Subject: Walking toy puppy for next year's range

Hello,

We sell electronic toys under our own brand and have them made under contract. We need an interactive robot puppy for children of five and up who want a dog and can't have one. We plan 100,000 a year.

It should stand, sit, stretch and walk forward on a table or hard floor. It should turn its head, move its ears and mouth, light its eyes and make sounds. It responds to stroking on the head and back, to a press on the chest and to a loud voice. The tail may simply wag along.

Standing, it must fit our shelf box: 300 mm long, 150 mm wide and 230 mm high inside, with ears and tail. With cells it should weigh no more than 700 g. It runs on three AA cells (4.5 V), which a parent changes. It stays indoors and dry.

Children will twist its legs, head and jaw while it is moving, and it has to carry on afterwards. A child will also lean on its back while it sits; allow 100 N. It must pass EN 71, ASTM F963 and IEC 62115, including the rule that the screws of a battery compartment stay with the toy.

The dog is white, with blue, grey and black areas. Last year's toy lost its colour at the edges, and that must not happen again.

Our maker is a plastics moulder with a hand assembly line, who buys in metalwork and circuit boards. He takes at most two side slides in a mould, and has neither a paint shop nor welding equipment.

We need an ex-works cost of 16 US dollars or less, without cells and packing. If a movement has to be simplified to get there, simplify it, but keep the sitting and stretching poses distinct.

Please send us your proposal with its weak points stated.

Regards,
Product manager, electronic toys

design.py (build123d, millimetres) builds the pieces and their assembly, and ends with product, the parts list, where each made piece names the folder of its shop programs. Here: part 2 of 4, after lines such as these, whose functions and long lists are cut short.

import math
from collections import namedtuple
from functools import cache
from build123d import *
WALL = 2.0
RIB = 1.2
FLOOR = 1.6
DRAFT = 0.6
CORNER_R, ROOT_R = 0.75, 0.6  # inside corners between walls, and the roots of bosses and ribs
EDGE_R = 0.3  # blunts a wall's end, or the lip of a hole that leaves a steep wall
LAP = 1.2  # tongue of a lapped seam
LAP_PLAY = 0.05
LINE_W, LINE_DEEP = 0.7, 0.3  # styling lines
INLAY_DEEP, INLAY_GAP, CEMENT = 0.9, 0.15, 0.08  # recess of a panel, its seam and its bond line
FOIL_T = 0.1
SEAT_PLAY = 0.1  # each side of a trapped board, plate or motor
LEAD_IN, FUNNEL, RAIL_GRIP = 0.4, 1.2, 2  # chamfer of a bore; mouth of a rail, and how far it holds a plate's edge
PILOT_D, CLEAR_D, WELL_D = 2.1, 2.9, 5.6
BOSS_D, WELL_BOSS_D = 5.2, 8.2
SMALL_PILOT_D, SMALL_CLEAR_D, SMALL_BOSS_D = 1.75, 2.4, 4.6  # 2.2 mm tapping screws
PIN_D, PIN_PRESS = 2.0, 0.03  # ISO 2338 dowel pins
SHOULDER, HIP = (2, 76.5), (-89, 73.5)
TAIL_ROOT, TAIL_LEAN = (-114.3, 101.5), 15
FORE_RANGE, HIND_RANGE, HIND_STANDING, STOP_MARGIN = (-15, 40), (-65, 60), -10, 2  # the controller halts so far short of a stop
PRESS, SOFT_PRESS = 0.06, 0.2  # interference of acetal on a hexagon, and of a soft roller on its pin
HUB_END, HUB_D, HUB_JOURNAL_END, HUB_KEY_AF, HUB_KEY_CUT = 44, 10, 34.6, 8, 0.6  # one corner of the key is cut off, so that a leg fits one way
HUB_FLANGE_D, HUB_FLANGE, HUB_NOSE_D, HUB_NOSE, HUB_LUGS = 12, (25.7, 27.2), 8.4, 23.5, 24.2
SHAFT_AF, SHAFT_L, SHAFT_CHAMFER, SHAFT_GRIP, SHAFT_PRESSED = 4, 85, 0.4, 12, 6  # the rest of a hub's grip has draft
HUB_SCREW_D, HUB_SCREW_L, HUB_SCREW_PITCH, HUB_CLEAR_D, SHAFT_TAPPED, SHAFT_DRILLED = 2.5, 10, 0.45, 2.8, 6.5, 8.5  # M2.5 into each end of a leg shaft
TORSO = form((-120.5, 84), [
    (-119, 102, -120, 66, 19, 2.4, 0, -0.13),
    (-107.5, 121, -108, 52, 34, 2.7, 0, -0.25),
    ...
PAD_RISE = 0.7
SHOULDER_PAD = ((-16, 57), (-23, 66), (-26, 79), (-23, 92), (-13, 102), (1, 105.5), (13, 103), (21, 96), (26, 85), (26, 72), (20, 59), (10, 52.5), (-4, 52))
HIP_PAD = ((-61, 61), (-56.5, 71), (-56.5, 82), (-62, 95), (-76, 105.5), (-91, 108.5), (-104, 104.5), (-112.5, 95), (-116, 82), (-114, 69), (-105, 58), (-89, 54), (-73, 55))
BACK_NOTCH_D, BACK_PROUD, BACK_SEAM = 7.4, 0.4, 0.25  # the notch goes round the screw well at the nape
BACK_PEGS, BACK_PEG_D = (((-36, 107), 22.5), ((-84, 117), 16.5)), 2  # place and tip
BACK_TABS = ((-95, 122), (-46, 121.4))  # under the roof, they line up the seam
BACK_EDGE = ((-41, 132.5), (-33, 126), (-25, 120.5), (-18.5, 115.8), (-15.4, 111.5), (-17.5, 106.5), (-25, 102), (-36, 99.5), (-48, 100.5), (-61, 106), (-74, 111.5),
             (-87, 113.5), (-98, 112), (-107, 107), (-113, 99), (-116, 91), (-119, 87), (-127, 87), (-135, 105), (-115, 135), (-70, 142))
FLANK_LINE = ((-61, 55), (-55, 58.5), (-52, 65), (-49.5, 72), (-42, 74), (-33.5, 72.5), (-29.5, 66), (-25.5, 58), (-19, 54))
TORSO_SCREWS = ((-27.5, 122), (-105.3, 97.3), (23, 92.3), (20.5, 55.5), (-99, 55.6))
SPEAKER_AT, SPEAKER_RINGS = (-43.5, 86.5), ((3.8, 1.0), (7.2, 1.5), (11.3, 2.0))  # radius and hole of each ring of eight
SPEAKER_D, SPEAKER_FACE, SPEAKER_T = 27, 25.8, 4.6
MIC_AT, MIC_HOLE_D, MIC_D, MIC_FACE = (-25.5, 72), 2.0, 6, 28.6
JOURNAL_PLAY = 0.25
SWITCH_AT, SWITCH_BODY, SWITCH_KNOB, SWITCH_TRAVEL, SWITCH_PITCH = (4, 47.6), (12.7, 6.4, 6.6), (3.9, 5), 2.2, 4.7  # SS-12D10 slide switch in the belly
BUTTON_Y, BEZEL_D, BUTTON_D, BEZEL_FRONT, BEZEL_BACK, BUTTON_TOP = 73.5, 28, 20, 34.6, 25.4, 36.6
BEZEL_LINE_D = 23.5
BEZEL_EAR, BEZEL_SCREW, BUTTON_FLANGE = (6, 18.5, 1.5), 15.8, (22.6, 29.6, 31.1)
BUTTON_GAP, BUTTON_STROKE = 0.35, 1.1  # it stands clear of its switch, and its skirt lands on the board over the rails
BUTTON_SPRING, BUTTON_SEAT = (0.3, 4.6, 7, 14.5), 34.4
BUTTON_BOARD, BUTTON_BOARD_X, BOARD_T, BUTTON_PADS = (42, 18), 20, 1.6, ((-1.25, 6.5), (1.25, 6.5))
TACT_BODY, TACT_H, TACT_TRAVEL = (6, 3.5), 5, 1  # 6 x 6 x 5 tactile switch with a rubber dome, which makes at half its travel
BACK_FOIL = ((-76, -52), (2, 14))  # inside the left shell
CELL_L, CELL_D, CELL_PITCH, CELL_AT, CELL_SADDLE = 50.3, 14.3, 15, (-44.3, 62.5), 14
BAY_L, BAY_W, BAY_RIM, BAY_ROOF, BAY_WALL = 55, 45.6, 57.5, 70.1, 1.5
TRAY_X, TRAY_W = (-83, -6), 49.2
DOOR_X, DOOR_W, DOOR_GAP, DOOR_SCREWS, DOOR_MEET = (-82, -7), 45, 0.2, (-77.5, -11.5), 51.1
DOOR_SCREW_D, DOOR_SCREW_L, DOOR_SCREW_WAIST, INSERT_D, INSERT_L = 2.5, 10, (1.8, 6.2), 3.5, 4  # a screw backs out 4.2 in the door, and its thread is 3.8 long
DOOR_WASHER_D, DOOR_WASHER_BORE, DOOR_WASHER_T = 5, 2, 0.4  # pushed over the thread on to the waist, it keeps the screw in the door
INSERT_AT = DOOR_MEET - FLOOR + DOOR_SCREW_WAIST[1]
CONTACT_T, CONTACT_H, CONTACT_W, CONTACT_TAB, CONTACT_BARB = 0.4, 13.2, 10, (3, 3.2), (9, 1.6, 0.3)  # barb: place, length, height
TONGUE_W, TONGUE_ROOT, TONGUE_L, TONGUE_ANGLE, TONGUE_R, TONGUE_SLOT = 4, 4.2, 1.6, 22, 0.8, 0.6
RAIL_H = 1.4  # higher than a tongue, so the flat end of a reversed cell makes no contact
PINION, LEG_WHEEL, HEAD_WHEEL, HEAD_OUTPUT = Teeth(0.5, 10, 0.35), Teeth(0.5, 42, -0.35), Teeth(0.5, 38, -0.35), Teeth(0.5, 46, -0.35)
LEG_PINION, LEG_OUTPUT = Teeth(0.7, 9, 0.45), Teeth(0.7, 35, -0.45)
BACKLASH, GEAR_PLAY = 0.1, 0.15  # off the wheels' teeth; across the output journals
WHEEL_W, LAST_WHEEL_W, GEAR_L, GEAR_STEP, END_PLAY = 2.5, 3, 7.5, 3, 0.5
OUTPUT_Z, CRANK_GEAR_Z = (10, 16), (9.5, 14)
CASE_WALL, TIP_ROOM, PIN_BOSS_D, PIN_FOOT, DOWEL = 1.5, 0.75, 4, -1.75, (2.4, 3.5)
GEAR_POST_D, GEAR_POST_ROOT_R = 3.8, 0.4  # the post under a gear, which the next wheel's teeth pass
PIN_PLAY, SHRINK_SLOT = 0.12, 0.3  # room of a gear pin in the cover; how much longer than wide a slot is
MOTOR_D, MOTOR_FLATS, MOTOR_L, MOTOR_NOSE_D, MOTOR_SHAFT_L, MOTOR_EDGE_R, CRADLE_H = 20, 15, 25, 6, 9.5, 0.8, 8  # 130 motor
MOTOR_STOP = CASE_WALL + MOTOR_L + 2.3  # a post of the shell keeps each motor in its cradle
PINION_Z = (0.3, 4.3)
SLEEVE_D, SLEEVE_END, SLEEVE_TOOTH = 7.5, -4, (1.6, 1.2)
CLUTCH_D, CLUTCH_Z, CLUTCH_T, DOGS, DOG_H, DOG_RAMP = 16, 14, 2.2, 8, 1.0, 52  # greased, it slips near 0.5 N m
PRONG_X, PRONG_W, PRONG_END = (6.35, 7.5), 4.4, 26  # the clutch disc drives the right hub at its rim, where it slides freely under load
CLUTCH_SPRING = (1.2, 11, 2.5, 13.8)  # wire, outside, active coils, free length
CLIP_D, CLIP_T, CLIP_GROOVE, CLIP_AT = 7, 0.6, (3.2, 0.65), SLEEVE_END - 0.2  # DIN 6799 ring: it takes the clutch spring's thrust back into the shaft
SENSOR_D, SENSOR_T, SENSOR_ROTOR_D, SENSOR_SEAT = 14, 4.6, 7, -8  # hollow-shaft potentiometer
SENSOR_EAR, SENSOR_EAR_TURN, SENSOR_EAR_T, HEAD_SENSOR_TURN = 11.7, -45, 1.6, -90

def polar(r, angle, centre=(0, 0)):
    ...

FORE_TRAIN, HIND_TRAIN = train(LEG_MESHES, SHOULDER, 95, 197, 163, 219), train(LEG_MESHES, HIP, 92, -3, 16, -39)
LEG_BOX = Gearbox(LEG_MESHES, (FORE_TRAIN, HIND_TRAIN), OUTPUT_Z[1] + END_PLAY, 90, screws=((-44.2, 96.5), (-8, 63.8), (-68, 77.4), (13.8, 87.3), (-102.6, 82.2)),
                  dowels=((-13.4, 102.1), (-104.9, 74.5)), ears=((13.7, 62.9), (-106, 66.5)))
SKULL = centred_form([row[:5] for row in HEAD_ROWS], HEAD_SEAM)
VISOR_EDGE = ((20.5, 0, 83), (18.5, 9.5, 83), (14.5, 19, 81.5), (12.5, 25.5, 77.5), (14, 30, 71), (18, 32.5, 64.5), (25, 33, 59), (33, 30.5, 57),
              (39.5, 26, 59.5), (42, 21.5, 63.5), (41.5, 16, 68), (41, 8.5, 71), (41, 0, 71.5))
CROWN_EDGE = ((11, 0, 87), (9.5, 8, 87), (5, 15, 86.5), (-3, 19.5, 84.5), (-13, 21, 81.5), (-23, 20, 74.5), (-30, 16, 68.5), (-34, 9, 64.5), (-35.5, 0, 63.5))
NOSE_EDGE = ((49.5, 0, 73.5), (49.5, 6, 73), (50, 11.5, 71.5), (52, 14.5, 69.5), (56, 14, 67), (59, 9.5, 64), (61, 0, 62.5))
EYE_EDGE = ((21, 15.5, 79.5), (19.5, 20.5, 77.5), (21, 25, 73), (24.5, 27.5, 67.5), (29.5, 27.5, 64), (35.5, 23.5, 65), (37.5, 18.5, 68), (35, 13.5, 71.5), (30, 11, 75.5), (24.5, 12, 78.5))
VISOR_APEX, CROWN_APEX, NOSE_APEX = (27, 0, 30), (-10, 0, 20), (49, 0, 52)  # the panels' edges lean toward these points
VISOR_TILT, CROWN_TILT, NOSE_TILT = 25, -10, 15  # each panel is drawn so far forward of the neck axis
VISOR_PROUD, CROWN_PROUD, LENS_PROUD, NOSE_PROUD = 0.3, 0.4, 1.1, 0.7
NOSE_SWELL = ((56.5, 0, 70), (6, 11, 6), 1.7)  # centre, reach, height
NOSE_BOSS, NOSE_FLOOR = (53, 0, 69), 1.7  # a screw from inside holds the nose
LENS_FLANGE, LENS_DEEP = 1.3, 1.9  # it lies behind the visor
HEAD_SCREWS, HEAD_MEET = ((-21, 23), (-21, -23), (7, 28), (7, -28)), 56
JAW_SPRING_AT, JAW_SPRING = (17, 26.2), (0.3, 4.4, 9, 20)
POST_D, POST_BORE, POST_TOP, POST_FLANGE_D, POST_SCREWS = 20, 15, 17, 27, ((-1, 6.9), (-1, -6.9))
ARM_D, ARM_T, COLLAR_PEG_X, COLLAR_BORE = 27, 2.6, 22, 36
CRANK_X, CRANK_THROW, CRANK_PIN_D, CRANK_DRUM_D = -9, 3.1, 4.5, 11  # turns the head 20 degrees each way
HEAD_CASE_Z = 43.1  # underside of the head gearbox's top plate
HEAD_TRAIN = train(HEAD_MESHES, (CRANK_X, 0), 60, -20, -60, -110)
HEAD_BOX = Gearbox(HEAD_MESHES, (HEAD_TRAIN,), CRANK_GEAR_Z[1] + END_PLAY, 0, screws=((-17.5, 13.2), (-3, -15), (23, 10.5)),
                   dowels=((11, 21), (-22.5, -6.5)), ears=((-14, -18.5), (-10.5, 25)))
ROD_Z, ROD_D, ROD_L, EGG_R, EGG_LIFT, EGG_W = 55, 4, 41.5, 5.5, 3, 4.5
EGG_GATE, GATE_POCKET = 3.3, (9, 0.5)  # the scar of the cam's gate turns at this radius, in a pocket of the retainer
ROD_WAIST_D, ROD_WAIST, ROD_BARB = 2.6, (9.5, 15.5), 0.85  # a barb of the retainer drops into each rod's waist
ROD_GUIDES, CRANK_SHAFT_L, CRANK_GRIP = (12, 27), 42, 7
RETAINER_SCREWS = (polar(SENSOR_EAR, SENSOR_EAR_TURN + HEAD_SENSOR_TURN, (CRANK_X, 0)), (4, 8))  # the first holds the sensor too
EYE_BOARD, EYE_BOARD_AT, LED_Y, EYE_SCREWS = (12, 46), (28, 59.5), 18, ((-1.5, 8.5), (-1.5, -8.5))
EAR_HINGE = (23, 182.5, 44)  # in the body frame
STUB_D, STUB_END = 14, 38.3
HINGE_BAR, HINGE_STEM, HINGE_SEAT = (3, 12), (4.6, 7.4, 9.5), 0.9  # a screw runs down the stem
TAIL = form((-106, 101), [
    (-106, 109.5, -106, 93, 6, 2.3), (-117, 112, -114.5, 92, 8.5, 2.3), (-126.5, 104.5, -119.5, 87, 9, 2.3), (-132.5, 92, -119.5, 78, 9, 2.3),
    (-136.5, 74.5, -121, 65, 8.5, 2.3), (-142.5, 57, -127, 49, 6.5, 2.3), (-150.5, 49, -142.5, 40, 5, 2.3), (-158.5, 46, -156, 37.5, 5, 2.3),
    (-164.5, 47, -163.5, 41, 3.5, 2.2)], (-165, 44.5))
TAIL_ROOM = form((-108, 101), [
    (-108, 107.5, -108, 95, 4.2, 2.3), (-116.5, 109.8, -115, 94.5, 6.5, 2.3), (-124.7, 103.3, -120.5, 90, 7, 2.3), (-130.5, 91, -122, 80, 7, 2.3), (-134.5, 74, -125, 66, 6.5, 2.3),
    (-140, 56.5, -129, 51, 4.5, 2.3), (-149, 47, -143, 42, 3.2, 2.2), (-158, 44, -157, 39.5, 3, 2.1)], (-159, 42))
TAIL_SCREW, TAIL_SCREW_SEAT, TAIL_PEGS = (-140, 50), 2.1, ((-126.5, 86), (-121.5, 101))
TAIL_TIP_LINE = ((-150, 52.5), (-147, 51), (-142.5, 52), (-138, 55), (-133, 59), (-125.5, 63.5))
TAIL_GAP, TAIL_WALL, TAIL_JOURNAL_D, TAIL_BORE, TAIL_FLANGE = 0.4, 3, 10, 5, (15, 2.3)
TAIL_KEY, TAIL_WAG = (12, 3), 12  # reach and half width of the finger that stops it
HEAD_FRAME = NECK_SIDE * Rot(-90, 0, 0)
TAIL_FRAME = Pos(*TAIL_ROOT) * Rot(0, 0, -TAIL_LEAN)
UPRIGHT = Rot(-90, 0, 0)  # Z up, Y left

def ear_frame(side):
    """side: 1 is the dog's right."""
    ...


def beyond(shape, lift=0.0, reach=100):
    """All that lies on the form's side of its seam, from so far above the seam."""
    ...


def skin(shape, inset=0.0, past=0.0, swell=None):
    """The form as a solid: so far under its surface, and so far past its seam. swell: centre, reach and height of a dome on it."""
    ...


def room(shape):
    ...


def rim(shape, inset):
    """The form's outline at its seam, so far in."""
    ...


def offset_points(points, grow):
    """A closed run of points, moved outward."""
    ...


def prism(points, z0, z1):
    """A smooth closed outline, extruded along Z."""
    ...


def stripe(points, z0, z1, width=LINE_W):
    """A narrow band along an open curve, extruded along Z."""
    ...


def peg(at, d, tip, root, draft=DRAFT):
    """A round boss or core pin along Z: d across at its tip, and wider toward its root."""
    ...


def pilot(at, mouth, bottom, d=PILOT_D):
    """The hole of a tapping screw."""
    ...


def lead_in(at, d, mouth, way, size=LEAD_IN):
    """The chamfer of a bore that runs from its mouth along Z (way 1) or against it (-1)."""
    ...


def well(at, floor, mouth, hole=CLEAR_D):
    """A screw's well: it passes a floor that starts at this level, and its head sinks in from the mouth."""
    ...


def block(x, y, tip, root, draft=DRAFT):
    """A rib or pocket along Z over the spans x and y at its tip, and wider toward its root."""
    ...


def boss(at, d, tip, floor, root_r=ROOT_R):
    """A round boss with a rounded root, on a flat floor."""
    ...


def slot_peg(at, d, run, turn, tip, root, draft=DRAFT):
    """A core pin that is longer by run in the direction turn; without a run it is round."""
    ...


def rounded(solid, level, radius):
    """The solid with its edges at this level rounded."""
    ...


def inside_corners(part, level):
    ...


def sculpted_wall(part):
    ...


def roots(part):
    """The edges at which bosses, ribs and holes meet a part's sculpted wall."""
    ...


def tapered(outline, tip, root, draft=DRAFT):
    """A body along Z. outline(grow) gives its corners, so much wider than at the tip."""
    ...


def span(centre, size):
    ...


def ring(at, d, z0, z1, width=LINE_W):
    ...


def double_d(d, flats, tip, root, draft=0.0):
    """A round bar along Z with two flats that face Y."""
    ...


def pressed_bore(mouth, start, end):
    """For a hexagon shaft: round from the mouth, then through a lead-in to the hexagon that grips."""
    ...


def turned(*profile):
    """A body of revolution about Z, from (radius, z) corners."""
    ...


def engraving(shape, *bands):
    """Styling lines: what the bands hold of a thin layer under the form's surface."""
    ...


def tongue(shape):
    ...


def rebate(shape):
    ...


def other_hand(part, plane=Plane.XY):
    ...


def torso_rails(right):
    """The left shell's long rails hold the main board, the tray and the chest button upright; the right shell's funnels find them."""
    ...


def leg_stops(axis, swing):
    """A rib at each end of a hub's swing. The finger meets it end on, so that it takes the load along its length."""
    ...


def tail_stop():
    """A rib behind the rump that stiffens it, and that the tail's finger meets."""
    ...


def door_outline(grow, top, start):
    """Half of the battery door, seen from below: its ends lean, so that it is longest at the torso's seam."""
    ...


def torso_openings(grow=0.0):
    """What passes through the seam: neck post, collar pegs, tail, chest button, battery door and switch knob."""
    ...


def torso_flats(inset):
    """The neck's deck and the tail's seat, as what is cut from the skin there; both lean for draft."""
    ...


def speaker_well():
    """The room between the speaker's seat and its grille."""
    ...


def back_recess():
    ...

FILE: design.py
@cache
def torso_half(right):
    """Both halves are drawn toward +Z; the right one has the screw wells and the speaker."""
    rails, journal = torso_rails(right), HUB_D + JOURNAL_PLAY + 0.08
    bosses = [peg(at, WELL_BOSS_D if right else BOSS_D, 0, 40) for at in TORSO_SCREWS]
    with BuildPart() as hollow:
        add(room(TORSO))
        add(torso_flats(WALL), mode=Mode.SUBTRACT)
        fillet(sculpted_wall(hollow).edges().filter_by_position(Axis.Z, 1, 40), WALL / 2)
        add(bosses[:3], mode=Mode.SUBTRACT)
        add([peg(at, HUB_D + 4, HUB_FLANGE[1] + 0.3, 40) for at in (SHOULDER, HIP)] + [channel for channel, _ in rails], mode=Mode.SUBTRACT)
        add([*leg_stops(SHOULDER, FORE_RANGE), *leg_stops(HIP, HIND_RANGE)], mode=Mode.SUBTRACT)
        if right:
            add([peg(SPEAKER_AT, SPEAKER_D + 2.6, SPEAKER_FACE - 2.3, 40, 1), peg(MIC_AT, MIC_D + 2.4, MIC_FACE - 1.8, 40)], mode=Mode.SUBTRACT)
        else:
            add([peg(at, BOSS_D, CASE_WALL, 40) for at in LEG_BOX.ears] + [peg(gears[4], 4, MOTOR_STOP, 40) for gears in LEG_BOX.trains], mode=Mode.SUBTRACT)
        fillet(roots(hollow), ROOT_R)
        add([*bosses[3:], tail_stop(), *(block(span(x, RIB), (40, SWITCH_AT[1] - 0.2), 0, 30) for x in span(SWITCH_AT[0], SWITCH_BODY[0] - RIB))], mode=Mode.SUBTRACT)
        if right:
            add(speaker_well())
        else:
            add([block(span(x, 2), (y - 8, y - 1.5), 0.5, 40) for x, y in TORSO_SCREWS[3:]], mode=Mode.SUBTRACT)
            add([block(span(x, FLOOR), (y - 2.6, y + 2), 0, 20) for x, y in BACK_TABS], mode=Mode.SUBTRACT)
    with BuildPart() as shell:
        add(skin(TORSO))
        if right:  # the chest's lower well leaves the wall at a flat angle
            add(well(TORSO_SCREWS[3], 0, 40), mode=Mode.SUBTRACT)
            fillet(roots(shell), EDGE_R)
        add([(skin(TORSO, -PAD_RISE) & prism(pad, 5, 45)) for pad in (SHOULDER_PAD, HIP_PAD)])
        add(torso_flats(0), mode=Mode.SUBTRACT)
        if right:
            add(rebate(TORSO).cut(*torso_flats(WALL / 2 - LAP_PLAY), *(peg(at, WELL_BOSS_D + 0.4, -2, 3, 0) for at in TORSO_SCREWS)) & torso_lap(0.3), mode=Mode.SUBTRACT)
        else:
            add(tongue(TORSO).cut(*torso_flats(WALL / 2 + LAP_PLAY), *(peg(at, WELL_BOSS_D + 0.8, -2, 3, 0) for at in TORSO_SCREWS)) & torso_lap(0))
        add(hollow.part, mode=Mode.SUBTRACT)
        add([back_recess(), *engraving(TORSO, stripe(FLANK_LINE, 10, 45))], mode=Mode.SUBTRACT)
        add(torso_openings(), mode=Mode.SUBTRACT)
        add([slot for _, slot in rails] + [block((BEZEL_BACK - 1, BEZEL_BACK + BEZEL_EAR[2] + 0.2), span(BUTTON_Y, BEZEL_EAR[0] + 0.6), BEZEL_EAR[1] + 0.2, 10)], mode=Mode.SUBTRACT)
        add([cut for at in (SHOULDER, HIP) for cut in (peg(at, journal, HUB_FLANGE[1], 40), lead_in(at, journal, HUB_FLANGE[1] + 0.3, 1, 0.6))], mode=Mode.SUBTRACT)
        add([peg(at, BACK_PEG_D + 2 * CEMENT, tip, 40) for at, tip in BACK_PEGS], mode=Mode.SUBTRACT)
        if right:
            add([well(at, 0, 40) for at in TORSO_SCREWS], mode=Mode.SUBTRACT)
            add([peg(SPEAKER_AT, SPEAKER_D + 0.1, SPEAKER_FACE, 22, 1), peg(MIC_AT, MIC_D + 0.1, MIC_FACE, 25, 0), peg(MIC_AT, MIC_HOLE_D, 25, 40)], mode=Mode.SUBTRACT)
            add([peg(at, d, 27, 40) for at, d in speaker_holes()], mode=Mode.SUBTRACT)
        else:
            add([block(span(x, 1), (y - 2.3, y - 0.5), -2.5, 0, 6) for x, y in BACK_TABS])
            add([pilot(at, 0, 10) for at in TORSO_SCREWS] + [pilot(at, CASE_WALL, 11) for at in LEG_BOX.ears], mode=Mode.SUBTRACT)
    return shell.part


def torso_lap(grow):
    """The seam is lapped round the belly, rump and chest; along the back, where the panels lie, two tabs take its place."""
    return block((-125, 40), (30, 84 + grow), -2, 3, 0) - block((SWITCH_AT[0] - 8.5 + grow, SWITCH_AT[0] + 8.5 - grow), (30, 60), -3, 4, 0) - block((-112, 15), (53, 90), -3, 4, 0)


def speaker_holes():
    x, y = SPEAKER_AT
    return [((x, y), 2.0)] + [((x + r * math.cos(k * math.pi / 4), y + r * math.sin(k * math.pi / 4)), d) for r, d in SPEAKER_RINGS for k in range(8)]


def make_right_torso():
    return torso_half(True)


def make_left_torso():
    return other_hand(torso_half(False))


def both_sides(half):
    return half + half.mirror(Plane.XY)


def tail_arch(grow=0.0):
    with BuildPart() as arch:
        with BuildSketch(Plane.YZ.offset(-135)):
            with Locations((TAIL_ROOT[1] - 14.5, 0)):
                SlotCenterToCenter(30, 20.6 + 2 * grow)
        extrude(amount=30)
    return arch.solid()


def back_half(right):
    """Pegged and cemented to its own shell, so that the torso's seam runs on through the back."""
    with BuildPart() as panel:
        add(skin(TORSO, -BACK_PROUD) & prism(BACK_EDGE, BACK_SEAM / 2, 45))
        add(skin(TORSO, INLAY_DEEP - CEMENT, LAP).cut(*(peg(at, BACK_PEG_D, tip, 40) for at, tip in BACK_PEGS)), mode=Mode.SUBTRACT)
        add(tail_arch(), mode=Mode.SUBTRACT)
        if right:
            add(peg(TORSO_SCREWS[0], BACK_NOTCH_D, 3, 40), mode=Mode.SUBTRACT)
    return panel.part


def make_right_back_panel():
    return back_half(True)


def make_left_back_panel():
    return other_hand(back_half(False))


def make_back_foil():
    x, z = BACK_FOIL
    with BuildPart() as foil:
        add(skin(TORSO, WALL + 0.01) & block(x, (113, 135), *z, 0))
        add(skin(TORSO, WALL + 0.01 + FOIL_T, LAP), mode=Mode.SUBTRACT)
    return other_hand(foil.part)


def make_bezel():
    """Along Z, from its back. The button board is screwed to its two bosses, which shuts button and spring in."""
    r, length, lip = BEZEL_D / 2, BEZEL_FRONT - BEZEL_BACK, BUTTON_FLANGE[2] - BEZEL_BACK
    seat = BUTTON_BOARD_X + BOARD_T - BEZEL_BACK
    with BuildPart() as bezel:
        add(turned((r, 0), (r, 1.5), (r - 0.12, length), (BUTTON_D / 2 + 0.25, length), (BUTTON_D / 2 + 0.2, lip), (BUTTON_FLANGE[0] / 2 + 0.4, lip), (BUTTON_FLANGE[0] / 2 + 0.5, 0)))
        fillet(bezel.edges().group_by(Axis.Z)[-1], 1.2)
        add(ring((0, 0), BEZEL_LINE_D, length - LINE_DEEP, length + 1, 0.5), mode=Mode.SUBTRACT)
        for way in (1, -1):
            add([block(span(0, BEZEL_EAR[0]), (way * (r - 1), way * BEZEL_EAR[1]), 0, BEZEL_EAR[2], 0), peg((0, way * BEZEL_SCREW), SMALL_BOSS_D, seat, 0.5)])
            add(pilot((0, way * BEZEL_SCREW), seat, BEZEL_EAR[2], SMALL_PILOT_D), mode=Mode.SUBTRACT)
    return bezel.part


def make_chest_button():
    """Along Z, from the back of its flange."""
    r, (flange_d, back, front), top = BUTTON_D / 2, BUTTON_FLANGE, BUTTON_TOP - BUTTON_FLANGE[1]
    skirt = BUTTON_BOARD_X + BOARD_T + BUTTON_STROKE - back
    with BuildPart() as button:
        with BuildSketch(Plane.XZ):
            with BuildLine():
                Polyline((r - 1.6, top - 3.4), (r - 1.5, 0), (r - 0.2, 0), (r - 0.1, skirt), (flange_d / 2 - 0.1, skirt), (flange_d / 2, 0),
                         (flange_d / 2, front - back), (r, front - back), (r - 0.05, top - 2.2))
                TangentArc((0, top), (r - 0.05, top - 2.2), tangent=(1, 0))
                Line((0, top), (0, top - 1.6))
                TangentArc((0, top - 1.6), (r - 1.6, top - 3.4), tangent=(1, 0))
            make_face()
        revolve(axis=Axis.Z)
        add([peg((0, 0), 2.6, BUTTON_BOARD_X + BOARD_T + TACT_H + BUTTON_GAP - back, top - 1), peg((0, 0), BUTTON_SPRING[1] + 0.8, BUTTON_SEAT - back, top - 1, 0)])
    return button.part


def button_spring_seat():
    return BUTTON_BOARD_X + BOARD_T + TACT_BODY[1]


def make_button_spring():
    return coil(*BUTTON_SPRING[:2], BUTTON_SEAT - button_spring_seat())


# ---------------------------------------------------------------- battery bay: X forward, Y left, Z up
def contact_places():
    """The end that each contact stands at (1 is the front), its middle across the bay, and its width."""
    return [(end, end * y, w) for end in (1, -1) for y, w in ((-CELL_PITCH, CONTACT_W), (CELL_PITCH / 2, CELL_PITCH + CONTACT_W))]


def make_battery_tray():
    x = CELL_AT[0]
    with BuildPart() as saddles:
        add([block(span(x + way * CELL_SADDLE, RIB), span(0, BAY_W + 1), CELL_AT[1] + 2.5, BAY_ROOF + 0.5) for way in (1, -1)])
        with Locations([(x, k * CELL_PITCH, CELL_AT[1]) for k in (-1, 0, 1)]):
            Cylinder(CELL_D / 2 + 0.15, BAY_L, rotation=(0, 90, 0), mode=Mode.SUBTRACT)
    (switch_x, switch_z), (long, high, wide) = SWITCH_AT, SWITCH_BODY
    back, half, rear, front = switch_z + high, wide / 2 + RIB + 0.1, DOOR_SCREWS[1] + 2, switch_x - long / 2
    with BuildPart() as switch_box:  # the slide switch is pressed in and wired on the bench
        add(block(span(switch_x, long + 2 * RIB), span(0, 2 * half - 0.2), DOOR_MEET, back + BAY_WALL))
        add(tapered(lambda grow: [(end - grow, y * (half + grow)) for end, y in ((rear, 1), (rear, -1), (front, -1), (front, 1))], back - 1, BAY_RIM + BAY_WALL))
        add([block((DOOR_SCREWS[1] + 3.9, switch_x - long / 2 - 2.5), span(0, wide - 0.4), BAY_RIM, back - 2), block(span(switch_x, long + 0.2), span(0, wide - PRESS), back, DOOR_MEET, 0),
             block(span(switch_x, long - 1), span(0, 2), back + BAY_WALL, back)], mode=Mode.SUBTRACT)
    with BuildPart() as tray:
        add(block(TRAY_X, span(0, 2 * TRAY_W), BAY_RIM, BAY_RIM + BAY_WALL, 0))
        add(block(span(x, BAY_L + 2 * BAY_WALL), span(0, BAY_W + 2 * BAY_WALL), BAY_ROOF + BAY_WALL, BAY_RIM + 1))
        fillet(inside_corners(tray, BAY_RIM + BAY_WALL), CORNER_R)
        add(block(TRAY_X, span(0, TRAY_W), BAY_RIM, BAY_ROOF + BAY_WALL, 0), mode=Mode.INTERSECT)
        add(block(span(x, BAY_L), span(0, BAY_W), BAY_ROOF, BAY_RIM - 1), mode=Mode.SUBTRACT)
        add([block(span(x, BAY_L - 14), span(way * CELL_PITCH / 2, 1), CELL_AT[1] + 3.2, BAY_ROOF + 0.5) for way in (1, -1)])
        fillet(inside_corners(tray, BAY_ROOF).filter_by(Axis.X), ROOT_R)
        add(saddles.part)
        for end in (1, -1):  # rails that grip the contacts' edges
            edges = sorted(y + way * (w / 2 - 0.8) for at, y, w in contact_places() if at == end for way in (1, -1))
            for y in zip((-BAY_W / 2 - 0.5, *edges[1::2]), (*edges[::2], BAY_W / 2 + 0.5)):
                add(block((x + end * (BAY_L / 2 - RAIL_H), x + end * (BAY_L / 2 + 0.5)), y, BAY_RIM, BAY_ROOF + 0.5))
        for end, y, w in contact_places():
            add(block((x + end * (BAY_L / 2 - CONTACT_T + 0.02), x + end * BAY_L / 2), span(y, w + 0.1), BAY_ROOF, BAY_RIM - 1), mode=Mode.SUBTRACT)
            if w == CONTACT_W:
                add(block((x + end * (BAY_L / 2 - 1.2), x + end * BAY_L / 2), span(y, CONTACT_TAB[0] + 0.4), BAY_ROOF - 1, BAY_ROOF + 3, 0), mode=Mode.SUBTRACT)
        add(switch_box.part)
        for screw_x in DOOR_SCREWS:
            at, top = (screw_x, 0), INSERT_AT + INSERT_L
            add([peg(at, DOOR_WASHER_D + 2.7, DOOR_MEET, BAY_RIM + 0.5), peg(at, INSERT_D + 2.5, top + 1, BAY_RIM + 0.5)])
            add([peg(at, DOOR_WASHER_D + 0.3, DOOR_MEET + DOOR_WASHER_T + 0.2, DOOR_MEET), peg(at, INSERT_D + 0.3, INSERT_AT, DOOR_MEET), peg(at, INSERT_D - PRESS, top, INSERT_AT), peg(at, CLEAR_D, top + 1, top)], mode=Mode.SUBTRACT)
    return tray.part


def upright_torso(inset):
    return UPRIGHT.inverse() * both_sides(skin(TORSO, inset))


def make_battery_door():
    outline = UPRIGHT.inverse() * both_sides(door_outline(0, BAY_RIM - 2.5, 0))
    with BuildPart() as hollow:
        add(upright_torso(WALL))
        add([peg((x, 0), WELL_BOSS_D - 0.4, DOOR_MEET, 35) for x in DOOR_SCREWS], mode=Mode.SUBTRACT)
        add([block(span(CELL_AT[0] + x, RIB), span(0, 2 * CELL_PITCH + 4), CELL_AT[1] - CELL_D / 2 - 0.15, 35) for x in (CELL_SADDLE, -CELL_SADDLE)], mode=Mode.SUBTRACT)
    with BuildPart() as door:
        add(upright_torso(0) & outline)
        add(hollow.part, mode=Mode.SUBTRACT)
        add([well((x, 0), DOOR_MEET, 35) for x in DOOR_SCREWS], mode=Mode.SUBTRACT)
    return door.part


def contact(width, tongues):
    """A barbed strip with a lanced tongue for each cell: it meets the cell's plus, or locates the spring at its minus."""
    bend, (barb_at, barb_l, barb_h) = math.radians(TONGUE_ANGLE), CONTACT_BARB
    with BuildPart() as strip:
        with BuildSketch():
            Rectangle(width, CONTACT_H, align=(Align.CENTER, Align.MIN))
            Polygon((-width / 2 - barb_h, barb_at), (width / 2 + barb_h, barb_at), (width / 2, barb_at + barb_l), (-width / 2, barb_at + barb_l), align=None)
            if len(tongues) == 1:
                with Locations((0, CONTACT_H)):
                    Rectangle(*CONTACT_TAB, align=(Align.CENTER, Align.MIN))
            with Locations([(x, TONGUE_ROOT) for x in tongues]):
                Rectangle(TONGUE_W + 2 * TONGUE_SLOT, tongue_bend() + TONGUE_L + TONGUE_SLOT, align=(Align.CENTER, Align.MIN), mode=Mode.SUBTRACT)
        extrude(amount=CONTACT_T)
        for x in tongues:
            with BuildSketch(Plane.YZ.offset(x)):
                with BuildLine():
                    arc = lambda r, a: Vector(TONGUE_ROOT + r * math.sin(a), CONTACT_T + TONGUE_R - r * math.cos(a))
                    inner, outer, run = TONGUE_R, TONGUE_R + CONTACT_T, Vector(math.cos(bend), math.sin(bend)) * TONGUE_L
                    for r in (inner, outer):
                        ThreePointArc(arc(r, 0), arc(r, bend / 2), arc(r, bend))
                    Polyline(arc(inner, bend), arc(inner, bend) + run, arc(outer, bend) + run, arc(outer, bend))
                    Line(arc(inner, 0), arc(outer, 0))
                make_face()
            extrude(amount=TONGUE_W / 2, both=True)
    return strip.part


def tongue_bend():
    """Length of strip in a tongue's bend."""
    return math.radians(TONGUE_ANGLE) * (TONGUE_R + 0.43 * CONTACT_T)


def tongue_tip():
    """How far a tongue stands from the bay's end."""
    bend = math.radians(TONGUE_ANGLE)
    return CONTACT_T + TONGUE_R * (1 - math.cos(bend)) + TONGUE_L * math.sin(bend)


def make_terminal_contact():
    return contact(CONTACT_W, (0,))


def make_bridge_contact():
    return contact(CELL_PITCH + CONTACT_W, span(0, CELL_PITCH))


# ---------------------------------------------------------------- tail
def tail_front(gap):
    return TAIL_FRAME * Pos(-gap, 0) * Rot(0, 0, -90) * Rot(DRAFT, 0, 0) * block((-30, 70), (0, 30), -5, 20, 0)

def tail_half(right):
    """Its journal runs in the rump, with a flange behind the wall."""
    along, (flange_d, flange_t), (reach, half_w) = TAIL_FRAME * Rot(0, 90, 0), TAIL_FLANGE, TAIL_KEY
    r, flange = TAIL_JOURNAL_D / 2, (TAIL_WALL + 0.15, TAIL_WALL + 0.15 + flange_t)
    with BuildPart() as hollow:
        add(skin(TAIL_ROOM, 0, 0.5))
        add([tail_front(TAIL_GAP + TAIL_WALL), peg(TAIL_SCREW, 6.8 if right else 4.4, 0, 12), *(peg(at, 4.4, 0, 12) for at in TAIL_PEGS)], mode=Mode.SUBTRACT)
    with BuildPart() as half:
        add(skin(TAIL))
        add([tail_front(TAIL_GAP), hollow.part], mode=Mode.SUBTRACT)
        disc = turned((0, flange[0]), (flange_d / 2 - LEAD_IN, flange[0]), (flange_d / 2, flange[0] + LEAD_IN), (flange_d / 2, flange[1]), (0, flange[1]))
        add((along * peg((0, 0), TAIL_JOURNAL_D, -1.2, flange[0] + 0.5, 0)) & block((-130, -100), (85, 115), 0, 10, 0))
        add((along * disc + TAIL_FRAME * block(flange, (-reach, -r), 0, half_w, 0)) & TAIL_FRAME * block((flange[0] + 0.1, flange[1] - 0.1), span(0, 3 * reach), flange_d / 2 + 0.5, 0))
        add(along * peg((0, 0), TAIL_BORE, -1.2, flange[1] + 1, 0), mode=Mode.SUBTRACT)
        add(engraving(TAIL, stripe(TAIL_TIP_LINE, -0.5, 12, 0.5)), mode=Mode.SUBTRACT)
        if right:
            add([peg(TAIL_SCREW, 4.6, TAIL_SCREW_SEAT, 12), peg(TAIL_SCREW, SMALL_CLEAR_D, -1, 4, 0), *(peg(at, 2.2, 4.5, -1) for at in TAIL_PEGS)], mode=Mode.SUBTRACT)
        else:
            add([peg(at, 2, -2.8, 0.5) for at in TAIL_PEGS])
            add(peg(TAIL_SCREW, 1.7, 4.9, -1), mode=Mode.SUBTRACT)
    return half.part


def make_right_tail():
    return tail_half(True)


def make_left_tail():
    return other_hand(tail_half(False))


# ================================================================ gearboxes: z = 0 is the floor of the gear chamber
def tip_r(teeth):
    return teeth.module * (teeth.count / 2 + teeth.shift + (0.95 if teeth.shift > 0 else 1))


def toothed(teeth, z0, z1):
    """Involute spur teeth, 20 degrees, one of them on +X."""
    (module, count, shift), pressure = teeth, math.radians(20)
    pitch = module * count / 2
    base, root, tip = pitch * math.cos(pressure), pitch - module * (1.25 - shift), tip_r(teeth)
    involute = lambda a: math.tan(a) - a
    thickness = module * (math.pi / 2 + 2 * shift * math.tan(pressure)) - (0 if shift > 0 else BACKLASH)
    half = lambda r: thickness / (2 * pitch) + involute(pressure) - involute(math.acos(min(base / r, 1)))
    start = max(base, root)
    edges = []
    for k in range(count):
        at = lambda r, way, n=k: Vector(r, 0, z0).rotate(Axis.Z, math.degrees(2 * math.pi * n / count + way * half(r)))
        for way in (-1, 1):
            edges.append(Edge.make_three_point_arc(*(at(r, way) for r in (start, 0.6 * start + 0.4 * tip, tip))))
            if root < base:
                edges.append(Edge.make_line(at(root, way), at(base, way)))
        edges += [Edge.make_line(at(tip, -1), at(tip, 1)), Edge.make_line(at(root, 1), at(root, -1, k + 1))]
    return Solid.extrude(Face(Wire(edges)), (0, 0, z1 - z0))


def gear_ratio(meshes):
    return math.prod(wheel.count / pinion.count for wheel, pinion in meshes)


def gear_angles(meshes, gears, output_angle):
    """The turn of each gear of a train, from the output to the motor, that puts its teeth in mesh."""
    angles = [output_angle]
    for (wheel, pinion), (x0, y0), (x1, y1) in zip(meshes, gears, gears[1:]):
        heading = math.degrees(math.atan2(y1 - y0, x1 - x0))
        angles.append((heading + 180 + (180 + (heading - angles[-1]) * wheel.count) / pinion.count) % 360)
    return angles


def gear_level(k):
    """The underside of the k-th gear from the output."""
    return END_PLAY + (3 - k) * GEAR_STEP


def make_motor_pinion():
    """Pressed on until the shaft meets the end of its bore."""
    end = MOTOR_SHAFT_L - CASE_WALL
    with BuildPart() as pinion:
        add([toothed(PINION, *PINION_Z), peg((0, 0), 3.9, end + 1, PINION_Z[1])])
        add([peg((0, 0), PIN_D - PRESS, end, 0, 0), lead_in((0, 0), PIN_D - PRESS, PINION_Z[0], 1, 0.3)], mode=Mode.SUBTRACT)
    return pinion.part


def stage_gear(wheel, wheel_w, pinion, length):
    bore = PIN_D + 0.1
    with BuildPart() as gear:
        add([toothed(wheel, 0, wheel_w), toothed(pinion, wheel_w, length)])
        add(ring((0, 0), tip_r(wheel) + 2, wheel_w - 1, wheel_w, 3.2), mode=Mode.SUBTRACT)
        Hole(bore / 2)
        add(lead_in((0, 0), bore, 0, 1, 0.3), mode=Mode.SUBTRACT)
    return gear.part


def make_compound_gear():
    return stage_gear(HEAD_WHEEL, WHEEL_W, PINION, GEAR_L)


def make_leg_gear():
    return stage_gear(LEG_WHEEL, WHEEL_W, PINION, GEAR_L)


def make_last_gear():
    return stage_gear(LEG_WHEEL, LAST_WHEEL_W, LEG_PINION, OUTPUT_Z[1] - gear_level(1))


def dogs(root, tip, first):
    """Ramped face teeth of the slip clutch."""
    inner, outer = 5, CLUTCH_D / 2 - 0.3
    run = math.degrees(DOG_H / math.tan(math.radians(DOG_RAMP)) / ((inner + outer) / 2))
    radii = {root: (inner, outer), tip: (inner + 0.1, outer - 0.3)}
    corners = lambda turn, half, z: Wire.make_polygon([Vector(radii[z][k], 0, z).rotate(Axis.Z, turn + way * half) for k, way in ((0, -1), (1, -1), (1, 1), (0, 1))])
    return [Solid.make_loft([corners(first + k * 360 / DOGS, 90 / DOGS + way * run / 2 - 0.1, z) for way, z in ((1, root), (-1, tip))], ruled=True) for k in range(DOGS)]


def shaft_bore(tip, root):
    """A round hole that runs on the hexagon's corners."""
    return peg((0, 0), SHAFT_AF * 2 / math.sqrt(3) + 0.1, tip, root)


def make_output_gear():
    """Free on the shaft: it drives through the clutch. Its sleeve runs in the case's floor and bears on the shaft's ring."""
    with BuildPart() as gear:
        add([toothed(LEG_OUTPUT, *OUTPUT_Z), peg((0, 0), SLEEVE_D, CLIP_AT, OUTPUT_Z[0])])
        chamfer(gear.edges().group_by(Axis.Z)[0], 0.3)
        add([peg((0, 0), CLUTCH_D + 0.5, CLUTCH_Z, OUTPUT_Z[1], 0), ring((0, 0), 13.8, OUTPUT_Z[0], CLUTCH_Z - CLUTCH_T, 4)], mode=Mode.SUBTRACT)
        add(dogs(CLUTCH_Z, CLUTCH_Z + DOG_H, 0))
        add(shaft_bore(CLUTCH_Z, CLIP_AT), mode=Mode.SUBTRACT)
    return gear.part


def make_clutch_disc():
    """Its rim runs in the cover."""
    seat = DOG_H + CLUTCH_T
    with BuildPart() as disc:
        add([peg((0, 0), CLUTCH_D, DOG_H, seat + 1.8, 0), *dogs(DOG_H, 0, 180 / DOGS)])
        add(peg((0, 0), 2 * PRONG_X[0] - 0.3, seat, seat + 1.8, 0), mode=Mode.SUBTRACT)
        add(peg((0, 0), HUB_NOSE_D, seat + 1.8, seat))
        with PolarLocations(0, 4, start_angle=45):
            add(block(PRONG_X, span(0, PRONG_W), PRONG_END - CLUTCH_Z, seat + 1))
        chamfer(disc.edges().group_by(Axis.Z)[-1].group_by(SortBy.LENGTH)[0], LEAD_IN)
        add([shaft_bore(seat + 1.8, 0), lead_in((0, 0), SHAFT_AF + 0.8, DOG_H, 1)], mode=Mode.SUBTRACT)
    return disc.part


def clutch_spring_seat():
    return CLUTCH_Z + DOG_H + CLUTCH_T


def coil(wire, outside, length):
    with BuildPart() as spring:
        Cylinder(outside / 2, length, align=(Align.CENTER, Align.CENTER, Align.MIN))
        Hole(outside / 2 - wire)
    return spring.part


def make_clutch_spring():
    return coil(*CLUTCH_SPRING[:2], HUB_FLANGE[0] - clutch_spring_seat())


def rod_level():
    """The push rods' axes in the head gearbox."""
    return HEAD_CASE_Z - ROD_Z


def make_head_cam():
    """An egg that lifts the left ear, the jaw and the right ear in turn. Its sleeve runs in the case, and seats on the crank gear only with its tooth in the notch."""
    z, nose_r, end = span(rod_level(), EGG_W - 0.2), 3.5, CRANK_GEAR_Z[0]
    reach = EGG_R + EGG_LIFT - nose_r
    sin = (EGG_R - nose_r) / reach
    touch = lambda centre, r, way: (centre - r * sin, way * r * math.sqrt(1 - sin * sin))
    with BuildPart() as cam:
        with BuildSketch(Plane.XY.offset(z[0])):
            with BuildLine():
                ThreePointArc(touch(0, EGG_R, 1), (EGG_R, 0), touch(0, EGG_R, -1))
                ThreePointArc(touch(-reach, nose_r, 1), (-reach - nose_r, 0), touch(-reach, nose_r, -1))
                for way in (1, -1):
                    Line(touch(0, EGG_R, way), touch(-reach, nose_r, way))
            make_face()
        extrude(amount=z[1] - z[0])
        add(peg((-reach - 0.4, 0), 2.8, z[1] - 1.4, z[0]), mode=Mode.SUBTRACT)
        add([peg((0, 0), SLEEVE_D - 0.28, end, z[1] - 0.5), sleeve_tooth(0)])
        add([pressed_bore(end, end - 0.5, end - 0.5 - CRANK_GRIP), peg((0, 0), 4.7, end - 0.5 - CRANK_GRIP, z[0] - 1)], mode=Mode.SUBTRACT)
    return cam.part


def sleeve_tooth(play):
    (wide, high), end = SLEEVE_TOOTH, CRANK_GEAR_Z[0]
    return block((2.5 - play, 3.45 + play), span(0, wide + 2 * play), end - 0.1, end + high + play, 0)


def crank_face():
    """The end of the crank's drum, above the neck arm."""
    return HEAD_CASE_Z - POST_TOP - ARM_T - 1.1


def crank_shaft_end():
    return crank_face() - 1.4


def make_crank_gear():
    low = CRANK_GEAR_Z[0]
    with BuildPart() as gear:
        add([toothed(HEAD_OUTPUT, *CRANK_GEAR_Z), peg((0, 0), CRANK_DRUM_D, crank_face(), low + 1)])
        add(peg((-CRANK_THROW, 0), CRANK_PIN_D - 0.04, HEAD_CASE_Z - POST_TOP - 0.3, crank_face() - 0.5))
        chamfer(gear.edges().group_by(Axis.Z)[-1], 0.3)
        add([ring((0, 0), 14, low, low + 2.5, 3.6), pressed_bore(low, crank_shaft_end() - CRANK_GRIP, crank_shaft_end()), sleeve_tooth(0.25)], mode=Mode.SUBTRACT)
    return gear.part


def hex_shaft(length):
    end, face_r = length / 2, SHAFT_AF / math.sqrt(3) - SHAFT_CHAMFER
    corners = turned((face_r, end), (face_r + 1, end), (face_r + 1, end - 1))
    with BuildPart() as shaft:
        with BuildSketch():
            RegularPolygon(SHAFT_AF / 2, 6, major_radius=False)
        extrude(amount=end, both=True)
        add([corners, corners.mirror(Plane.XY)], mode=Mode.SUBTRACT)
    return shaft.part


def make_leg_shaft():
    end, r, core = SHAFT_L / 2, HUB_SCREW_D / 2, (HUB_SCREW_D - HUB_SCREW_PITCH) / 2
    hole = turned((0, end), (r + 0.1, end), (r, end - 0.1), (r, end - SHAFT_TAPPED), (core, end - SHAFT_TAPPED), (core, end - SHAFT_DRILLED + 0.6 * core), (0, end - SHAFT_DRILLED))
    groove_d, groove_w = CLIP_GROOVE
    with BuildPart() as shaft:
        add(hex_shaft(SHAFT_L))
        add([hole, hole.mirror(Plane.XY), ring((0, 0), groove_d + 2, CLIP_AT - CLIP_T, CLIP_AT - CLIP_T + groove_w, 2)], mode=Mode.SUBTRACT)
    return shaft.part


def make_crank_shaft():
    return hex_shaft(CRANK_SHAFT_L)


def chamber(box, grow, tip, root, draft=0.8):
    """The room that the gears sweep, and so much more."""
    radii = (*(tip_r(wheel) for wheel, _ in box.meshes), tip_r(PINION) + 1)
    solids = [peg(at, 2 * (r + TIP_ROOM + grow), tip, root, draft) for gears in box.trains for at, r in zip(gears, radii)]
    if box is LEG_BOX:
        solids.append(block((HIND_TRAIN[3][0], FORE_TRAIN[3][0]), (FORE_TRAIN[4][1] - 3 - grow, box.screws[0][1] + 0.5 + grow), tip, root, draft))
    return solids


def gear_pin_length(box):
    return box.deep - 2 * PIN_FOOT


def motor_section(at, turn, grow, tip, root, draft=0.0):
    return Pos(*at) * Rot(0, 0, turn) * double_d(MOTOR_D + 2 * grow, MOTOR_FLATS + 2 * grow, tip, root, draft)


def gear_case(box, feet):
    """feet: more of the floor, to stand things on. The cover's first dowel finds a round hole, and the second a slot that points at it."""
    top, dowel_d, (near, far) = box.deep, DOWEL[0], box.dowels
    toward = math.degrees(math.atan2(near[1] - far[1], near[0] - far[0]))
    with BuildPart() as case:
        add(chamber(box, CASE_WALL, top, -CASE_WALL))
        add([motor_section(gears[4], box.motor_turn, RIB, -CASE_WALL - CRADLE_H, 0, 1) for gears in box.trains])
        fillet(inside_corners(case, 0) + inside_corners(case, -CASE_WALL).filter_by(lambda edge: edge.length > 10), ROOT_R)
        add(feet)
        add([rounded(solid, 0, CORNER_R) for solid in chamber(box, 0, 0, top + 1)], mode=Mode.SUBTRACT)
        add([peg(at, BOSS_D, top, -CASE_WALL) for at in box.screws + box.dowels])
        add([pilot(at, top, 1) for at in box.screws], mode=Mode.SUBTRACT)
        for at, run in ((near, 0), (far, SHRINK_SLOT)):
            add([slot_peg(at, dowel_d - 0.2, run, toward, 1, top), slot_peg(at, dowel_d - 0.1, run, toward, top - LEAD_IN - 0.1, top, 45)], mode=Mode.SUBTRACT)
        for gears in box.trains:
            for k in (1, 2, 3):
                add([boss(gears[k], GEAR_POST_D, gear_level(k) - 0.2, 0, GEAR_POST_ROOT_R) if k < 3 else peg(gears[k], PIN_BOSS_D, gear_level(k) - 0.2, -0.5), peg(gears[k], PIN_BOSS_D + 0.4, -3, -0.5)])
                add([peg(gears[k], PIN_D - PIN_PRESS, PIN_FOOT, 2, 0), peg(gears[k], PIN_D + 0.01, 1, top, 0.8), lead_in(gears[k], PIN_D, gear_level(k) - 0.2, -1, 0.3)], mode=Mode.SUBTRACT)
            add(boss(gears[0], SLEEVE_D + 3, SLEEVE_END, -CASE_WALL))
            add([peg(gears[0], SLEEVE_D + GEAR_PLAY, SLEEVE_END, 1), lead_in(gears[0], SLEEVE_D + 0.25, 0, -1), peg(gears[4], MOTOR_NOSE_D + 0.15, -2, 1, 0)], mode=Mode.SUBTRACT)
            add(rounded(motor_section(gears[4], box.motor_turn, SEAT_PLAY, -CASE_WALL, -CASE_WALL - CRADLE_H - 1, DRAFT), -CASE_WALL, ROOT_R), mode=Mode.SUBTRACT)
    return case.part


def gear_cover(box, bore, feet):
    """Its two dowels enter after the pins of the second and third gears from the output, and bring the last holes over theirs. The train far from the first dowel has slots, since case and cover shrink unlike."""
    inside, top, (dowel_d, dowel_l) = box.deep, box.deep + CASE_WALL, DOWEL
    r = dowel_d / 2
    with BuildPart() as cover:
        add(chamber(box, CASE_WALL, top, inside, 0) + [peg(at, BOSS_D + 1, top, inside, 0) for at in box.screws] + [peg(at, BOSS_D, top, inside, 0) for at in box.dowels] + feet)
        add([Pos(*at, inside) * turned((0, 0), (r, 0), (r - 0.04, LEAD_IN - dowel_l), (r - 0.04 - LEAD_IN, -dowel_l), (0, -dowel_l)) for at in box.dowels])
        for gears, run in zip(box.trains, (0, SHRINK_SLOT)):
            for k in (1, 2, 3):
                mouth = (gear_level(k) + GEAR_L if k > 1 else inside - END_PLAY) + 0.2
                add([peg(gears[k], PIN_BOSS_D + 0.4 + run, mouth, top - 0.5), peg(gears[k], PIN_BOSS_D + 0.4 + run, top + 1.5, top - 0.5)])
                add([slot_peg(gears[k], PIN_D + PIN_PLAY, run, 0, inside - PIN_FOOT + 0.1, mouth), slot_peg(gears[k], PIN_D, run, 0, mouth + LEAD_IN + 0.1, mouth, 45)], mode=Mode.SUBTRACT)
            add(peg(gears[0], bore + 2.6, top + 1.2, top - 0.5))
            add([peg(gears[0], bore + GEAR_PLAY, inside - 1, top + 2, 0), lead_in(gears[0], bore + GEAR_PLAY, inside, 1, 0.3)], mode=Mode.SUBTRACT)
        add([peg(at, CLEAR_D, inside - 1, top + 1, 0) for at in box.screws], mode=Mode.SUBTRACT)
    return cover.part


def lug(start, end, width, z0, z1):
    """A flat tab with round ends between two points."""
    run = Vector(end) - Vector(start)
    with BuildPart() as tab:
        with BuildSketch(Plane.XY.offset(z0)):
            with Locations((Vector(start) + Vector(end)) / 2):
                SlotCenterToCenter(run.length, width, rotation=math.degrees(math.atan2(run.Y, run.X)))
        extrude(amount=z1 - z0)
    return tab.solid()


def sensor_screw(axis=(0, 0)):
    return polar(SENSOR_EAR, SENSOR_EAR_TURN, axis)


def make_leg_gear_case():
    axes = SHOULDER, HIP
    with BuildPart() as case:
        add(gear_case(LEG_BOX, [lug(at, axis, 7, -CASE_WALL, 0) for at, axis in zip(LEG_BOX.ears, axes)]))
        add([boss(sensor_screw(axis), BOSS_D, SENSOR_SEAT, -CASE_WALL) for axis in axes])
        add([peg(at, CLEAR_D, -2, 1, 0) for at in LEG_BOX.ears] + [pilot(sensor_screw(axis), SENSOR_SEAT, -1) for axis in axes], mode=Mode.SUBTRACT)
    return case.part


def make_leg_gear_cover():
    return gear_cover(LEG_BOX, CLUTCH_D, [])


def rod_guides():
    """Where each guide stands, with X along its rod."""
    near, far = ROD_GUIDES
    return [Pos(CRANK_X, 0) * Rot(0, 0, turn) * Pos(reach, 0) for turn, reach in ((90, near), (-90, near), (0, near), (0, far))]


def retainer_level():
    return rod_level() - ROD_D / 2 - 0.3


def make_head_gear_case():
    spring_at, posts, board = (JAW_SPRING_AT[0], -JAW_SPRING_AT[1]), [(EYE_BOARD_AT[0] + x, y) for x, y in EYE_SCREWS], HEAD_CASE_Z - EYE_BOARD_AT[1]
    feet = [lug(spring_at, HEAD_TRAIN[4], 6.4, -CASE_WALL, 0), *(peg(at, BOSS_D + 1, -CASE_WALL, 0, 0) for at in RETAINER_SCREWS),
            *(lug(at, HEAD_TRAIN[3], BOSS_D + 1, -CASE_WALL, 0) for at in posts)]
    with BuildPart() as case:
        add(gear_case(HEAD_BOX, feet))
        add([peg(spring_at, JAW_SPRING[1] - 1, 3, -0.5), *(peg(at, BOSS_D, retainer_level(), -0.5) for at in RETAINER_SCREWS), *(peg(at, BOSS_D, board, -0.5) for at in posts)])
        for place in rod_guides():
            add(place * block(span(0, FLOOR), span(0, ROD_D + 3.2), retainer_level(), -0.5))
            add([place * block(span(0, 3), span(0, ROD_D + JOURNAL_PLAY), rod_level(), retainer_level() - 1, 0),
                 place * Pos(0, 0, rod_level()) * Rot(0, 90, 0) * peg((0, 0), ROD_D + JOURNAL_PLAY, -1.5, 1.5, 0)], mode=Mode.SUBTRACT)
        add([pilot(at, retainer_level(), -2) for at in RETAINER_SCREWS] + [pilot(at, board, -2) for at in posts], mode=Mode.SUBTRACT)
    return case.part


def make_head_gear_cover():
    z = HEAD_BOX.deep, HEAD_BOX.deep + CASE_WALL
    with BuildPart() as cover:
        add(gear_cover(HEAD_BOX, CRANK_DRUM_D + 0.15, [lug(at, near, 6.4, *z) for at, near in zip(HEAD_BOX.ears, HEAD_TRAIN)]))
        add([peg(at, CLEAR_D, *z, 0) for at in HEAD_BOX.ears], mode=Mode.SUBTRACT)
    return cover.part


def make_rod_retainer():
    """It shuts the rods' guides and carries the crank's sensor. The ear rods are pushed in past two of its barbs, and stay in even without an ear;
    the third keeps the jaw's rod in its guides when the mouth is pulled open."""
    z, (near, far), centre = (retainer_level() - CASE_WALL, retainer_level()), ROD_GUIDES, (CRANK_X, 0)
    catch, ramp = EGG_R + ROD_WAIST[0] + EGG_LIFT + 0.4, 2.1
    with BuildPart() as barb:
        with BuildSketch(Plane.YZ.offset(CRANK_X)):
            Polygon((near, z[0]), (catch + ramp, z[0]), (catch + ramp, z[1]), (catch + 0.5, z[1] + ROD_BARB), (catch, z[1] + ROD_BARB), (catch, z[1]), (near, z[1]), align=None)
        extrude(amount=1.8, both=True)
    with BuildPart() as plate:
        add([lug((CRANK_X, 2 - near), (CRANK_X, near - 2), 7, *z), lug(centre, (CRANK_X + far - 1, 0), 7, *z), *(lug(at, centre, 6, *z) for at in RETAINER_SCREWS)])
        add([peg(centre, SENSOR_D, *z, 0), *mirrored_pair(barb.solid()), barb.solid().rotate(Axis((*centre, 0), (0, 0, 1)), -90)])
        add([peg(at, CLEAR_D, *z, 0) for at in RETAINER_SCREWS] + [peg(centre, SHAFT_AF + 1.4, *z, 0)], mode=Mode.SUBTRACT)
        add(peg(centre, GATE_POCKET[0], z[1] - GATE_POCKET[1], z[1]), mode=Mode.SUBTRACT)
    return plate.part


def make_push_rod():
    """Along X from the cam, round at both ends."""
    with BuildPart() as rod:
        with BuildSketch():
            with Locations((ROD_L / 2, 0)):
                SlotOverall(ROD_L, ROD_D)
            with Locations((ROD_WAIST[0], -ROD_WAIST_D / 2)):
                Rectangle(ROD_WAIST[1] - ROD_WAIST[0], ROD_D, align=(Align.MIN, Align.MAX), mode=Mode.SUBTRACT)
            split(bisect_by=Plane.XZ)
        revolve(axis=Axis.X)
    return rod.part


# ================================================================ head
@cache
def panel_cone(half_edge, apex, grow):
    """A panel's edge as a wall that leans toward a point inside the head, so that its recess draws from the mould."""
    path = Edge.make_spline([Vector(p) for p in (*half_edge, *((x, -y, z) for x, y, z in half_edge[-2:0:-1]))], periodic=True)
    apex, count = Vector(apex), 4 * (len(half_edge) - 1)
    points = [(path @ (k / count), path % (k / count)) for k in range(count)]
    turn = math.copysign(1, sum((p - apex).cross(way).Z for p, way in points))
    rays = [p + way.cross(p - apex).normalized() * (turn * grow) - apex for p, way in points]
    top = 1.15 * max(ray.Z for ray in rays)
    return Solid.make_loft([Wire([Edge.make_spline([apex + ray * (z / ray.Z) for ray in rays], periodic=True)]) for z in (top / 8, top)], ruled=True)


def panel(edge, apex, proud, swell=None):
    return (skin(SKULL, -proud, 0, swell) & panel_cone(edge, apex, 0)) - skin(SKULL, INLAY_DEEP - CEMENT, LAP)


def eye_prism(side, grow, tilt, deep=6):
    """The outline of the left (1) or right (-1) eye, drawn along a direction so far forward of the neck axis."""
    turn = Rot(0, tilt, 0)
    flat = [(turn.inverse() * Pos(x, side * y, z)).position for x, y, z in EYE_EDGE]
    return turn * prism(offset_points([(p.X, p.Y) for p in flat], grow), min(p.Z for p in flat) - deep, 110)


def crown_window(grow):
    return peg((-10, 0), 20 + 2 * grow, 65, 100, 0)


def stub_frame():
    """The right ear's frame in the head frame."""
    return HEAD_FRAME.inverse() * ear_frame(1)


def mirrored_pair(solid):
    return [solid, solid.mirror(Plane.XZ)]


def ear_pilot():
    return stub_frame() * pilot((0, 0), -HINGE_STEM[2], -HINGE_STEM[2] - 8, SMALL_PILOT_D)


def rod_hole():
    return Pos(CRANK_X, 0, ROD_Z) * Rot(90, 0, 0) * peg((0, 0), ROD_D + JOURNAL_PLAY + 0.1, 28, 70, 0)


def seam_prism(shape, inset, z0, z1):
    """The outline of a head shell, so far in, between two levels measured from its curved seam."""
    return (prism(rim(shape, inset), 20, 70) & beyond(shape, z0)) - beyond(shape, z1)


def nose_frame():
    """At the end of the nose's boss, with Z along it."""
    return Pos(*NOSE_BOSS) * Rot(0, NOSE_TILT, 0)


def nose_cup(d, floor, top, draft=DRAFT):
    """Drawn along the neck, with its floor square to the nose's screw."""
    return peg((NOSE_BOSS[0] + 0.6, 0), d, NOSE_BOSS[2] - 4, top, draft) & (nose_frame() * block(span(0, 20), span(0, 20), floor, 20, 0))


def make_skull():
    end, (thick, wide, long) = STUB_END - EAR_HINGE[2], HINGE_STEM
    stub_core = peg((0, 0), STUB_D - 3.4, end - 4.5, end + 1) - block(span(0, thick + 3.2), span(0, 20), end + 1.5, end - 5)
    with BuildPart() as hollow:
        add(skin(SKULL, WALL + 0.2, LAP + 0.1))  # a little thicker, for the recesses
        add([peg(at, BOSS_D, HEAD_MEET, 100) for at in HEAD_SCREWS], mode=Mode.SUBTRACT)
        add(nose_cup(8.6, -NOSE_FLOOR, 80), mode=Mode.SUBTRACT)
        add(peg((HEAD_TRAIN[4][0], -HEAD_TRAIN[4][1]), 3, HEAD_CASE_Z + MOTOR_STOP, 100), mode=Mode.SUBTRACT)
    with BuildPart() as skull:
        add(skin(SKULL))
        add(mirrored_pair(stub_frame() * peg((0, 0), STUB_D, end, end - 20)))
        add(hollow.part, mode=Mode.SUBTRACT)
        add(seam_prism(SKULL, WALL / 2 - LAP_PLAY, -1, LAP + 0.15), mode=Mode.SUBTRACT)
        for edge, apex in ((VISOR_EDGE, VISOR_APEX), (CROWN_EDGE, CROWN_APEX), (NOSE_EDGE, NOSE_APEX)):
            add(panel_cone(edge, apex, INLAY_GAP) - skin(SKULL, INLAY_DEEP, LAP), mode=Mode.SUBTRACT)
        add([eye_prism(side, LENS_FLANGE + 1.2, 0, 16) for side in (1, -1)], mode=Mode.SUBTRACT)
        fillet([edge for wire in skull.faces(Select.LAST).sort_by_distance(VISOR_EDGE[0])[0].inner_wires() for edge in wire.edges()], EDGE_R)
        add([crown_window(1), nose_cup(6, 0, 80), peg((NOSE_BOSS[0] - 0.2, 0), CLEAR_D, 60, 75, 0)], mode=Mode.SUBTRACT)
        for cut in (stub_frame() * stub_core, stub_frame() * block(span(0, thick + 0.06), span(0, wide + 0.06), -long, end + 1, 0), ear_pilot(), rod_hole()):
            add(mirrored_pair(cut), mode=Mode.SUBTRACT)
        add([pilot(at, HEAD_MEET, HEAD_MEET + 10) for at in HEAD_SCREWS], mode=Mode.SUBTRACT)
    return skull.part


def make_visor():
    with BuildPart() as visor:
        add(panel(VISOR_EDGE, VISOR_APEX, VISOR_PROUD))
        add([eye_prism(side, 0.1, VISOR_TILT) for side in (1, -1)], mode=Mode.SUBTRACT)
    return visor.part


@cache
def make_left_lens():
    """Set into the visor from behind: its flange cannot pass the opening."""
    with BuildPart() as lens:
        add(skin(SKULL, -LENS_PROUD) & eye_prism(1, LENS_FLANGE, VISOR_TILT))
        add(skin(SKULL, LENS_DEEP, LAP), mode=Mode.SUBTRACT)
        add(eye_prism(1, 3, VISOR_TILT) - eye_prism(1, 0, VISOR_TILT) - skin(SKULL, INLAY_DEEP - CEMENT / 2, LAP), mode=Mode.SUBTRACT)
        add(eye_prism(1, 0.5, VISOR_TILT) - eye_prism(1, -1.1, VISOR_TILT) - skin(SKULL, 0.4 - LENS_PROUD), mode=Mode.SUBTRACT)
    return lens.part


def make_right_lens():
    return other_hand(make_left_lens(), Plane.XZ)


def make_crown_panel():
    with BuildPart() as crown:
        add(panel(CROWN_EDGE, CROWN_APEX, CROWN_PROUD))
    return crown.part


def make_crown_foil():
    with BuildPart() as foil:
        add(skin(SKULL, INLAY_DEEP - 0.04) & crown_window(0))
        add(skin(SKULL, INLAY_DEEP + FOIL_T, LAP), mode=Mode.SUBTRACT)
    return foil.part


def make_nose():
    with BuildPart() as nose:
        add(panel(NOSE_EDGE, NOSE_APEX, NOSE_PROUD, NOSE_SWELL))
        add(nose_frame() * peg((0, 0), SMALL_BOSS_D, 0, 5.4))
        add(nose_frame() * pilot((0, 0), 0, 5.4, SMALL_PILOT_D), mode=Mode.SUBTRACT)
    return nose.part


def make_light_cup():
    with BuildPart() as cup:
        add(turned((2.4, 0), (3.6, 0), (4.5, 4), (3.5, 4), (2.4, 1)))
    return cup.part
